To: design team
Subject: Kick-off, chromatography column with solvent reservoir and outlet valve

Teaching and research chemists separate reaction products by running solvent through a bed of silica and catching the fractions in test tubes. They want a column that holds the solvent for a whole run, so that nobody has to stand over it topping up. We plan 3,000 a year.

What it must do:
- Hold 450 mL of solvent in one filling, above a silica bed of 55 to 70 mL that is at least 170 mm deep.
- Let the user watch the coloured bands all the way down.
- Keep back flash-grade silica (40 to 63 µm).
- Pass a full reservoir in about 15 minutes, by gravity or with gas at up to 50 kPa gauge. It must hold that pressure when shut.
- Hold less than 4 mL of liquid between the bed and the outlet, so that separated bands do not mix again.
- Open, throttle to drops and shut with one hand, with no more than 10 N at each finger. The user must see from across the bench whether it is open.

What it must fit:
- Adapters with a standard 24/40 ground cone at the top, and the clips that retain them.
- A laboratory stand clamp that opens to 40 mm.
- Test tubes of 16 mm outside and 14 mm bore; the outlet must reach 20 mm into them.
- A storage space 500 mm long and 120 mm wide. Empty mass is at most 450 g.

Conditions:
- Common organic solvents and dilute acids. Nothing they touch may dissolve or leach, and no lubricant may reach the product.
- Rooms at 10 to 35 °C, without attention. Some runs are made at anything from 0 to 110 °C.
- The valve must come apart for rinsing without tools.

Processes and suppliers are open.

# The design

**What the brief comes down to**

The column is a small pressure vessel with a valve that must seal without grease. Gas at 50 kPa lifts an adapter in the 24 mm socket with π/4 × 24² × 0.05 = 23 N. Passing 450 mL in 15 minutes means 0.5 mL/s. The hardest demand is the valve: light to turn, tight when shut, and stable as its materials creep and expand.

**Fitting 450 mL above a narrow bed**

1. *A bulb on a narrow tube.* A plain tube of 20 mm bore would need 1.4 m of height for the solvent alone. A wide tube holding bed and solvent in 350 mm of height needs a 43 mm bore, and 55 mL of silica would then lie only 38 mm deep. A separate reservoir would add a joint to seal and clip. I therefore fuse bulb and tube into one piece.

2. *Tube 26 mm outside, 20 mm bore.* The straight bore above the frit is 194 mm long and holds 61 mL. With a 26 mm bore, the minimum 170 mm depth would already take 90 mL. The outside suits the stand clamp, so the column needs no foot. A clamp there hides part of the bed, though, so it must grip the socket instead, which is 26 to 30 mm outside.

3. *Bulb 105 mm outside, 2.5 mm wall.* Its 100 mm inside sphere holds 524 mL, which leaves room above 450 mL. Membrane stress at 50 kPa is 0.05 × 50 / (2 × 2.5) = 0.5 MPa, low for annealed glass. A 5 mm wall would add about 150 g to a column of some 350 g and break the mass limit.

4. *Borosilicate glass throughout the body.* It is clear, resists the solvents and tolerates the temperature range. The top is a 24/40 socket, 40 mm long on a 1:10 taper, with a rim about 34 mm across for the clip.

**Stopping the silica without remixing the bands**

5. *A fused frit.* A sintered glass disc, 23 mm across and 3 mm thick, has its edge in the wall. A loose plug of wool could shift and let grit into the valve. The wall swells to 28 mm outside here, leaving 2 to 2.5 mm of glass round the disc. I specify a medium grade, with pores of up to about 15 µm. It may slow the run, but a coarse grade's pores of up to about 60 µm can pass 40 µm grains.

6. *A shallow bowl and a short outlet.* Bowl, arm, valve and tip hold about 2.9 mL. The frit's pores add about 0.6 mL if half of its 1.25 mL is open.

7. *A slanted tip.* It is 8 mm outside and cut at 30°, so drops leave from one point. It keeps that diameter for the first 34 mm, enough to enter the test tubes.

**A valve that seals dry**

8. *A quarter-turn PTFE plug in a glass barrel.* A ground glass plug needs grease. A needle valve throttles more finely, but takes several turns and does not show its state. PTFE conforms to polished glass and runs dry.

9. *The standard 1:5 taper, 11 mm at the bore, in a 25 mm barrel.* The seat runs from 8.5 to 13.5 mm. Past the edge of the 3 mm glass ports, the cone touches for 9 mm toward the small end and 11 mm toward the large end.

10. *A 2 mm cross bore.* At 0.5 mL/s the liquid moves at 0.16 m/s, a velocity head of 1.3 mm, so the bed sets the run time. Both mouths are countersunk to 2.7 mm so that no burr stands on the cone. Shut, 5.9 mm of land separates mouth and port. Flow ends about 29° from fully open, so all the throttling lies in that arc.

11. *A handle parallel to the bore.* Upright is open and across is shut. It is 39 mm long. At a design torque of 0.28 N·m, which allows for hot runs, fingers on the middles of its ends, 33 mm apart, each push with 8.5 N.

**Keeping the cone seated**

12. *A nut pulling through a steel spring.* A nut bearing directly on the washer would lose its load as the PTFE creeps. A stainless spring of 1.4 mm wire, 10.4 mm across the middle of the wire, has three working turns and a rate of 70,000 × 1.4⁴ / (8 × 10.4³ × 3) = 10 N/mm. Pressed from 14 mm to 10 mm, it gives 40 N and follows small movements. Over the cone's projected area of 81 mm², 40 N gives 0.5 MPa without friction and about half that with a coefficient of 0.1, against 0.05 MPa of gas.

13. *A keyed washer.* Two flats, 6 mm apart on the M8 tail, turn the washer with the plug. Sliding then happens between washer and glass, and the nut is not unwound. The tail's shoulder stops 1.5 mm short of the washer, so the load always reaches the cone.

14. *One setting for hot and cold runs.* Expansion widens the cone, which moves it out by 11 / 0.2 = 55 mm times the strain. The tail gives back 25 mm times the strain and the washer adds 2.5, leaving 32.5. About 1.15% growth by 110 °C adds 0.37 mm, or 4 N, and about 0.55% shrinkage by 0 °C takes away 0.18 mm, or 2 N. The load stays between 38 and 44 N. At 44 N and a friction coefficient of 0.1, cone and washer together take about 0.27 N·m to turn. A rubber ring on a shorter tail would keep the valve free of metal, but the heat would add 0.47 mm to a squeeze of 0.4 mm, and a forgotten reset of the nut would leave the valve stuck or leaking. The tail's thread ends where the nut belongs, so the user screws it on until it stops. At the friction coefficient assumed above, though, the growing cone would not slide out, as its slope is also only 0.1. Unless a hot trial shows lower friction, plug and barrel need a steeper taper before release.

**Making 3,000 a year**

- *Glass body with frit:* bought as one unit from a glassblower, who fuses it from stock parts and anneals it. This asks for one main axis, blended joins and standard tapers.
- *Plug:* PTFE cannot be injection moulded, so it is turned and threaded from rod in one chucking, with a centre hole for the tailstock. Holes, flats and countersinks are milled.
- *Washer:* turned and parted from PTFE rod. Its hole is milled, hence the 1.1 mm corners.
- *Handle:* moulded in red polypropylene, parted along its axis. Flats keep the flash off the press fit.
- *Nut:* moulded in red polypropylene with 1° of draft, then drilled and tapped.
- *Spring:* bought, stainless steel with closed and ground ends, outside the wetted path.

**Putting it together**

1. Check the annealed glass for strain and clean it.
2. On the bench, press the handle into the plug's head, the end away from the collar first, until the collar seats.
3. Slide the plug into the barrel from the large end.
4. Fit the washer on the flats, then the spring.
5. Screw the nut on to the end of its thread, about three turns past touching the spring.
6. Leak test, then slacken the nut for storage.

**Check against the brief**

| Target | Verdict |
|---|---|
| 450 mL reservoir | Met, about 520 mL |
| Bed 55 to 70 mL, at least 170 mm deep | Met, 61 mL and 194 mm |
| Bands visible | Met, clear tube, with the stand clamp on the socket; on the tube it would hide what it grips |
| Holds flash silica | To be tested with a packed bed; the frit's pores are up to about 15 µm, the grains at least 40 µm |
| Full reservoir in 15 minutes | To be tested with a packed bed on the medium frit |
| 50 kPa, shut | To be tested |
| Under 4 mL after the bed | Met, about 3.5 mL |
| One hand, 10 N at each finger, state visible | Position met; force to be tested, 8.5 N at the design torque; throttling to drops within the 29° arc also to be tested |
| 24/40 adapters and clips | Socket met; the clip's hold on the rim to be tested |
| Stand clamp | Met, 26 to 30 mm socket |
| Test tubes | Met, 8 mm tip, 34 mm reach |
| 500 × 120 mm | Met, 450 × 105 mm |
| 450 g | Met, about 350 g: 150 cm³ of glass at 2.23 g/cm³ and 14 g of plastics and spring |
| Inert, no lubricant | Met in the flow: only glass and PTFE are wetted there, and the valve runs dry. Spills can reach the steel spring and the polypropylene nut and handle, so that part is open |
| 10 to 35 °C without attention | To be tested; one setting is meant to cover 0 to 110 °C |
| 0 to 110 °C | To be tested; the spring keeps 38 to 44 N on one setting if the growing cone slides out |
| Strips without tools | Met, finger nut |

If the growing cone sticks in its seat, the valve will be too stiff at 110 °C. Spilt hydrochloric acid can pit the spring, so it is a part to rinse and renew. That does not meet the brief, which lets nothing dissolve or leach: the spring needs an acid-proof alloy or coating, and the nut and handle need a plastic that the solvents do not attack, unless the brief is eased for spills outside the flow. This is still open. A nut forced past the end of its thread also stiffens the plug and must be eased before turning. The plug has no end stops; the handle alone shows its position.

**A hot valve and a packed bed still to try**

Both trials hold up release. A cone that grows without sliding out can jam the valve, and only a packed bed can show that the medium frit keeps back the silica and still passes a full reservoir in 15 minutes.

design.py (build123d, millimetres) builds the pieces and their assembly, and ends with product, the parts list, where each made piece names the folder of its shop programs. Its other words: bodies: what moves as one, the first standing still; joins: how the copies of a body hold; joints: a tree, each at 0 in the pose drawn; holds_by: the pair that keeps a setting, or hand, or load; order: each copy with the way it comes from, and how far; show: about six seconds of the product at work; stands: false if it is held, hung or bolted down; mounted: what a wall, door or bench holds; comes_out: pulls right out; yearly: how many are made in a year; spec: the ratings, loads, sizes and flows of such a product.

FILE: design.py
"""Chromatography column: 24/40 socket, 500 mL reservoir, frit and 2 mm PTFE stopcock."""
from math import radians, tan

from build123d import *


# Glass body; heights from the point of the tip
HEIGHT = 450
JOINT_D, JOINT_L, JOINT_TAPER = 24, 40, 1 / 10  # ASTM E676 ground socket 24/40
JOINT_WALL, RIM_D, RIM_H = 2.8, 34, 5
NECK_D = 37  # where the neck's cone would cross the seam
SEAM_Z, SEAM_D, SEAM_BEAD = 385, 57, 2.5  # the neck is fused to the bulb here
BULB_Z, BULB_D = 343, 105
BULB_WALL = 2.5
TUBE_D = 26
TUBE_BORE = 20
FRIT_Z, FRIT_D = 85, 23
FRIT_T = 3  # medium grade, to hold flash silica
BOWL_Z, BOWL_H, RIDGE_D = 74, 7, 28
COCK_Z = 56
ARM_D, ARM_SWELL, PORT_D = 10, 20, 3  # both arms thicken toward the barrel
TIP_D, TIP_BORE, TIP_SLANT = 8, 5, 30

# Stopcock; places along its axis, from the cross bore toward the handle
KEY_D, KEY_TAPER, BARREL_L = 11, 1 / 5, 25  # ASTM E911 2 mm PTFE stopcock, 1:5
BARREL_WALL, BEAD_D, SMALL_BEAD_D, BEAD_W = 2.2, 20, 15, 4
FLOW_D, FLOW_MOUTH = 2, 2.7  # both mouths are countersunk, so that no burr stands on the cone
TAKE_UP, CONE_LEAD = 1.5, 0.5  # the cone ends short of the washer
STEM_D, STEM_AT, STEM_BLEND = 8, 14, 2.5
HEAD_D, HEAD_AT, HEAD_L, HEAD_EDGE = 13, 17, 10, 0.8
TAIL_END, TAIL_LEAD = -32.9, 0.9
TAIL_D, PITCH = 8, 1.25  # M8, running out where the nut stops
CENTRE_D = 2  # centre hole for the tailstock
FLAT = 3  # from the axis; two flats key the washer
HANDLE_AT, HANDLE_L, HANDLE_D, HANDLE_FLARE = 22.5, 39, 5, 2
KNOB_D, KNOB_L, KNOB_NECK = 5.6, 6, 4.6
COLLAR_D, COLLAR_T = 6.8, 1
SEAT_D, SEAT_AT = 7, 5.3  # spot face for the collar, from the plug's axis
HANDLE_HOLE, HANDLE_TIGHT = 6, 0.15  # press fit on four ribs, tight over all the moulding's scatter of 0.1
GRIP_L, GRIP_FLATS = 10, 5.4  # the flats keep the flash off the fit
FLUTE_W, FLUTE_WEB, FLUTE_DRAFT = 2.5, 3, 5  # two flutes core out the grip and part its ribs
WASHER_D, WASHER_T, WASHER_EDGE = 14, 2.5, 0.3
WASHER_PLAY, WASHER_CORNER = 0.15, 1.1  # its hole with two flats
SPRING_BORE, SPRING_WIRE, SPRING_TURNS = 9, 1.4, 5  # three of the turns work, at about 10 N/mm
SPRING_L = 10  # as fitted, 4 mm shorter than free: about 40 N
NUT_D, NUT_L, NUT_EDGE, NUT_CROWN, DRAFT = 14, 7, 1, 0.5, 1
NUT_MOUTH = 8.2  # lead-in of the thread

BARREL_END = BARREL_L / 2
CONE_END = TAKE_UP - BARREL_END
HEAD_END = HEAD_AT + HEAD_L
WASHER_AT = -BARREL_END - WASHER_T
NUT_AT = WASHER_AT - SPRING_L
THREAD_END = NUT_AT
SPRING_AT = NUT_AT + SPRING_WIRE / 2

# The stopcock's frame: z toward the handle, x up the column
COCK = Plane((0, 0, COCK_Z), x_dir=(0, 0, 1), z_dir=(1, 0, 0)).location
COCK_AXIS = Axis((0, 0, COCK_Z), (1, 0, 0))
STANDING = (Align.CENTER, Align.CENTER, Align.MIN)


def cone_r(at):
    """Radius of the stopcock's taper."""
    return (KEY_D + KEY_TAPER * at) / 2


def half_section(points, bulb_r=None, blends=()):
    """A face to revolve about Z, through (r, z) or (r, z, corner radius); a bulb is blended in near (r, z, radius)."""
    with BuildSketch() as section:
        with BuildLine():
            Polyline([p[:2] for p in points], close=True)
        make_face()
        if bulb_r:
            with Locations((0, BULB_Z)):
                Circle(bulb_r)
            split(bisect_by=Plane.YZ)
        for r, z, radius in [p for p in points if len(p) == 3] + list(blends):
            fillet(section.vertices().sort_by_distance((r, z))[0], radius)
    return Plane.XZ * section.face()


def make_frit():
    """Sintered glass, fused into the wall: it passes the solvent and holds the packing."""
    with BuildPart() as frit:
        Cylinder(FRIT_D / 2, FRIT_T, align=STANDING)
    return frit.part


def make_glass_body():
    """Socket, neck, bulb, tube, bowl, barrel and tip, fused into one by the glassblower."""
    tip, bore, arm, port = TIP_D / 2, TIP_BORE / 2, ARM_D / 2, PORT_D / 2
    tube, bed, ridge, bulb, neck = TUBE_D / 2, TUBE_BORE / 2, RIDGE_D / 2, BULB_D / 2, NECK_D / 2
    mouth, foot, rim = JOINT_D / 2, (JOINT_D - JOINT_TAPER * JOINT_L) / 2, RIM_D / 2
    swell_z, bowl_top, frit_top = COCK_Z - ARM_SWELL, BOWL_Z + BOWL_H, FRIT_Z + FRIT_T
    foot_z, rim_z = HEIGHT - JOINT_L, HEIGHT - RIM_H
    small, large, bead_at = cone_r(-BARREL_END), cone_r(BARREL_END), BARREL_END - BEAD_W
    outside = half_section([
        (0, -1), (tip, -1), (tip, swell_z, 30), (arm, COCK_Z - ARM_D, 30), (arm, COCK_Z + ARM_D, 5),  # tip and arms
        (tip, BOWL_Z, 4), (ridge, bowl_top, 6), (ridge, frit_top - 1, 4), (tube, frit_top + 1, 4),  # bowl and ridge
        (tube, BULB_Z), (neck, SEAM_Z), (foot + JOINT_WALL + 1, foot_z - 1, 1.5), (foot + JOINT_WALL, foot_z),  # tube and neck
        (mouth + JOINT_WALL, rim_z), (rim - 1, rim_z, 1), (rim + 0.3, HEIGHT, 1.2), (0, HEIGHT),  # socket and rim
    ], bulb, [(tube, BULB_Z - bulb, 14), (neck, BULB_Z + bulb, 12)])
    inside = half_section([
        (0, -1), (bore, -1), (bore, swell_z, 20), (port, COCK_Z - KEY_D / 2), (port, COCK_Z + KEY_D / 2),
        (bore, COCK_Z + ARM_D, 10), (bore, BOWL_Z + 2, 3), (bed, bowl_top + 1, 3),
        (bed, BULB_Z), (neck - JOINT_WALL, SEAM_Z), (foot + 1, foot_z - 1), (foot, foot_z), (mouth, HEIGHT), (0, HEIGHT),
    ], bulb - BULB_WALL, [(bed, BULB_Z - bulb, 16), (neck, BULB_Z + bulb, 14)])
    barrel = half_section([
        (0, -BARREL_END), (SMALL_BEAD_D / 2, -BARREL_END, 1.2), (SMALL_BEAD_D / 2, -bead_at - 1, 1.5),
        (cone_r(-bead_at) + BARREL_WALL, -bead_at, 1), (cone_r(bead_at) + BARREL_WALL, bead_at, 1),
        (BEAD_D / 2, bead_at + 1, 1.5), (BEAD_D / 2, BARREL_END, 1.5), (0, BARREL_END)])
    seat = half_section([(0, -BARREL_END), (small, -BARREL_END), (large, BARREL_END), (0, BARREL_END)])
    with BuildPart() as body:
        revolve(outside, Axis.Z)
        revolve(COCK * barrel, COCK_AXIS)
        fillet(body.edges(Select.NEW), 1.5)
        revolve(inside, Axis.Z, mode=Mode.SUBTRACT)
        revolve(COCK * seat, COCK_AXIS, mode=Mode.SUBTRACT)
        with Locations((0, 0, SEAM_Z)):
            Torus(SEAM_D / 2, SEAM_BEAD)
        with Locations((0, 0, FRIT_Z)):
            add(make_frit(), mode=Mode.SUBTRACT)
        split(bisect_by=Plane((-tip, 0, 0), z_dir=(-tan(radians(TIP_SLANT)), 0, 1)))
    return body.part


def make_plug():
    """Threaded tail, sealing cone, stem and head; cross bore and handle hole are parallel."""
    centre, tail, stem, head = CENTRE_D / 2, TAIL_D / 2, STEM_D / 2, HEAD_D / 2
    with BuildPart() as plug:
        revolve(half_section([
            (0, TAIL_END + centre / tan(radians(30))), (centre, TAIL_END), (tail - TAIL_LEAD, TAIL_END), (tail, TAIL_END + TAIL_LEAD),
            (tail, CONE_END), (cone_r(CONE_END + CONE_LEAD), CONE_END + CONE_LEAD),
            (cone_r(BARREL_END), BARREL_END), (stem, STEM_AT, STEM_BLEND), (stem, HEAD_AT),
            (head, HEAD_AT, HEAD_EDGE), (head, HEAD_END, HEAD_EDGE), (0, HEAD_END)]), Axis.Z)
        with Locations(Plane.YZ.offset(KEY_D / 2), Plane.ZY.offset(KEY_D / 2)):
            CounterSinkHole(FLOW_D / 2, FLOW_MOUTH / 2, KEY_D, counter_sink_angle=90)
        with Locations(Plane((head, 0, HANDLE_AT), z_dir=(1, 0, 0))):
            CounterBoreHole(HANDLE_HOLE / 2, SEAT_D / 2, head - SEAT_AT, HEAD_D)
        with Locations((0, 0, TAIL_END)), PolarLocations(FLAT + tail, 2):
            Box(TAIL_D, TAIL_D, CONE_END - TAIL_END, align=STANDING, mode=Mode.SUBTRACT)
    return plug.part


def make_handle():
    """A bar with swollen ends; one passes through the plug's head, and the ribbed middle is pressed in up to the collar."""
    grip, bar, knob, collar = (HANDLE_HOLE + HANDLE_TIGHT) / 2, HANDLE_D / 2, KNOB_D / 2, COLLAR_D / 2
    end, knob_at, head = HANDLE_L / 2, HANDLE_L / 2 - KNOB_L, HEAD_D / 2
    with BuildPart() as handle:
        revolve(half_section([(0, 0), (grip, 0), (grip, GRIP_L / 2), (bar, head + HANDLE_FLARE), (0, head + HANDLE_FLARE)]), Axis.Z)  # grip
        Box(HEAD_D, GRIP_FLATS, HANDLE_L, mode=Mode.INTERSECT)
        revolve(half_section([
            (0, 0), (bar, 0), (bar, knob_at - 1, 1), (KNOB_NECK / 2, knob_at - 0.3, 0.6),
            (knob, knob_at + 0.7, 2), (knob, end, 1.5), (0, end)]), Axis.Z)  # bar and knob
        mirror(about=Plane.XY)
        revolve(half_section([
            (0, SEAT_AT), (collar, SEAT_AT), (collar, SEAT_AT + COLLAR_T, 1), (bar, head + 1, 3),
            (bar, knob_at - 2), (0, knob_at - 2)]), Axis.Z)  # collar
        with BuildSketch(Plane.YZ.offset(FLUTE_WEB / 2), Plane.YZ.offset(-FLUTE_WEB / 2).reverse()):
            SlotOverall(GRIP_L, FLUTE_W, rotation=90)
        extrude(amount=grip, taper=-FLUTE_DRAFT, mode=Mode.SUBTRACT)
    return handle.part


def make_washer():
    """Turns with the plug and slides on the glass, so that the nut stays set."""
    with BuildPart() as washer:
        Cylinder(WASHER_D / 2, WASHER_T, align=STANDING)
        chamfer(washer.edges().filter_by(GeomType.CIRCLE), WASHER_EDGE)
        with BuildSketch() as hole:
            Circle(TAIL_D / 2 + WASHER_PLAY)
            Rectangle(2 * (FLAT + WASHER_PLAY), WASHER_D, mode=Mode.INTERSECT)
            fillet(hole.vertices(), WASHER_CORNER)
        extrude(amount=WASHER_T, mode=Mode.SUBTRACT)
    return washer.part


def make_spring():
    """Keeps the cone drawn into its seat; drawn at its fitted length, with an even pitch."""
    rise = SPRING_L - SPRING_WIRE
    with BuildPart() as spring:
        with BuildLine():
            coil = Helix(rise / SPRING_TURNS, rise, (SPRING_BORE + SPRING_WIRE) / 2)
        with BuildSketch(Plane(origin=coil @ 0, z_dir=coil % 0)):
            Circle(SPRING_WIRE / 2)
        sweep(is_frenet=True)
    return spring.part


def make_nut(hole=TAIL_D, taper=0):
    """Finger nut; it is moulded with a smaller, tapered hole."""
    lead, lean = (NUT_MOUTH - hole) / 2, NUT_L * tan(radians(DRAFT))
    with BuildPart() as nut:
        revolve(half_section([
            (hole / 2, lead), (NUT_MOUTH / 2, 0), (NUT_D / 2, 0, NUT_EDGE), (NUT_D / 2 - lean, NUT_L - NUT_CROWN, NUT_EDGE),
            (NUT_MOUTH / 2, NUT_L), ((hole - taper) / 2, NUT_L - lead)]), Axis.Z)
    return nut.part


if __name__ == "__main__":
    assembly = Compound(children=[
        Location() * make_glass_body(),  # Glass body-1
        Pos(0, 0, FRIT_Z) * make_frit(),  # Frit-1
        COCK * make_plug(),  # Plug-1
        Pos(HANDLE_AT, 0, COCK_Z) * make_handle(),  # Handle-1
        COCK * Pos(0, 0, WASHER_AT) * make_washer(),  # Washer-1
        COCK * Pos(0, 0, SPRING_AT) * make_spring(),  # Spring-1
        COCK * Pos(0, 0, NUT_AT) * Rot(180, 0, 0) * make_nut(),  # Nut-1
    ])

GLASSWARE = "borosilicate 3.3 glass: column blank with medium frit, 24/40 socket, 500 mL bulb and 1:5 barrel"
product = {
    "name": "Chromatography column with reservoir and PTFE stopcock",
    "yearly": 3000,
    "pieces": {
        "Glass body": {"bought": GLASSWARE, "material": "glass", "finish": "clear"},
        "Frit": {"bought": GLASSWARE, "material": "sintered glass", "finish": "white ceramic"},
        "Plug": {"folder": "plug", "material": "PTFE", "finish": "white plastic",
                 "threads": [{"male": True, "d": TAIL_D, "pitch": PITCH, "from": [0, 0, TAIL_END], "to": [0, 0, THREAD_END]}]},
        "Handle": {"folder": "handle", "material": "PP", "finish": "#c4141c plastic"},
        "Washer": {"folder": "washer", "material": "PTFE", "finish": "white plastic"},
        "Spring": {"bought": "compression spring, 1.4 mm wire, 11.8 mm outside, 14 mm free length, closed and ground ends",
                   "material": "stainless steel", "finish": "polished steel"},  # outside the wetted path
        "Nut": {"folder": "nut", "material": "PP", "finish": "#a8121a plastic",
                "threads": [{"male": False, "d": TAIL_D, "pitch": PITCH, "from": [0, 0, 0], "to": [0, 0, NUT_L]}]},
    },
    "bodies": {"column": ["Glass body-1", "Frit-1"], "plug": ["Plug-1", "Handle-1", "Washer-1", "Spring-1"], "nut": ["Nut-1"]},
    "joins": [["Handle-1", "Plug-1", "press"]],
    "joints": [{"name": "stopcock", "type": "hinge", "on": "column", "moves": "plug", "at": [0, 0, COCK_Z], "axis": [1, 0, 0],
                "holds_by": ["Plug-1", "Glass body-1"]},
               {"name": "preload", "type": "screw", "on": "plug", "moves": "nut", "at": [NUT_AT, 0, COCK_Z], "axis": [-1, 0, 0],
                "pitch": PITCH, "range": [0, 360 * (NUT_AT - TAIL_END) / PITCH],
                "comes_out": True, "holds_by": ["Nut-1", "Spring-1"]}],
    "order": [
        {"put": ["Glass body-1", "Frit-1"]},
        {"group": "key", "steps": [{"put": ["Plug-1"]}, {"put": ["Handle-1"], "from": [0, 0, 1], "travel": 30}]},
        {"put": ["@key"], "from": [1, 0, 0], "travel": 50},
        {"put": ["Washer-1"], "from": [-1, 0, 0], "travel": 25},
        {"put": ["Spring-1"], "from": [-1, 0, 0], "travel": 25},
        {"put": ["Nut-1"], "from": [-1, 0, 0], "travel": 15},  # screwed on to the end of its thread
    ],
    "show": [{"move": {"stopcock": 90}, "seconds": 1.5}, {"move": {"stopcock": 154}, "seconds": 1.5},
             {"move": {"stopcock": 270}, "seconds": 1.5}, {"move": {"stopcock": 360}, "seconds": 1.5}],
    "stands": False,
    "mounted": ["Glass body-1"],  # in the clamp of a laboratory stand
    # One setting of the nut is meant to cover the whole range
    "spec": {"size": [BULB_D, BULB_D, HEIGHT], "celsius": [0, 110],
             "loads": [{"in": "Glass body-1", "bar": 0.5}, {"joint": "stopcock", "newton_metres": 0.28}, {"joint": "preload", "newton_metres": 0.2}],
             # The whole way from socket to tip, through the porous frit; then the stopcock by itself
             "flows": [{"of": "solvent", "bar": 0.5, "in": [0, 0, HEIGHT - RIM_H], "out": [0, 0, TIP_D],
                        "open": {"stopcock": 0}, "shut": {"stopcock": 90}, "bore": FLOW_D},
                       {"of": "solvent", "bar": 0.5, "in": [0, 0, FRIT_Z - FRIT_T], "out": [0, 0, TIP_D],
                        "open": {"stopcock": 0}, "shut": {"stopcock": 90}, "bore": FLOW_D}]},
}
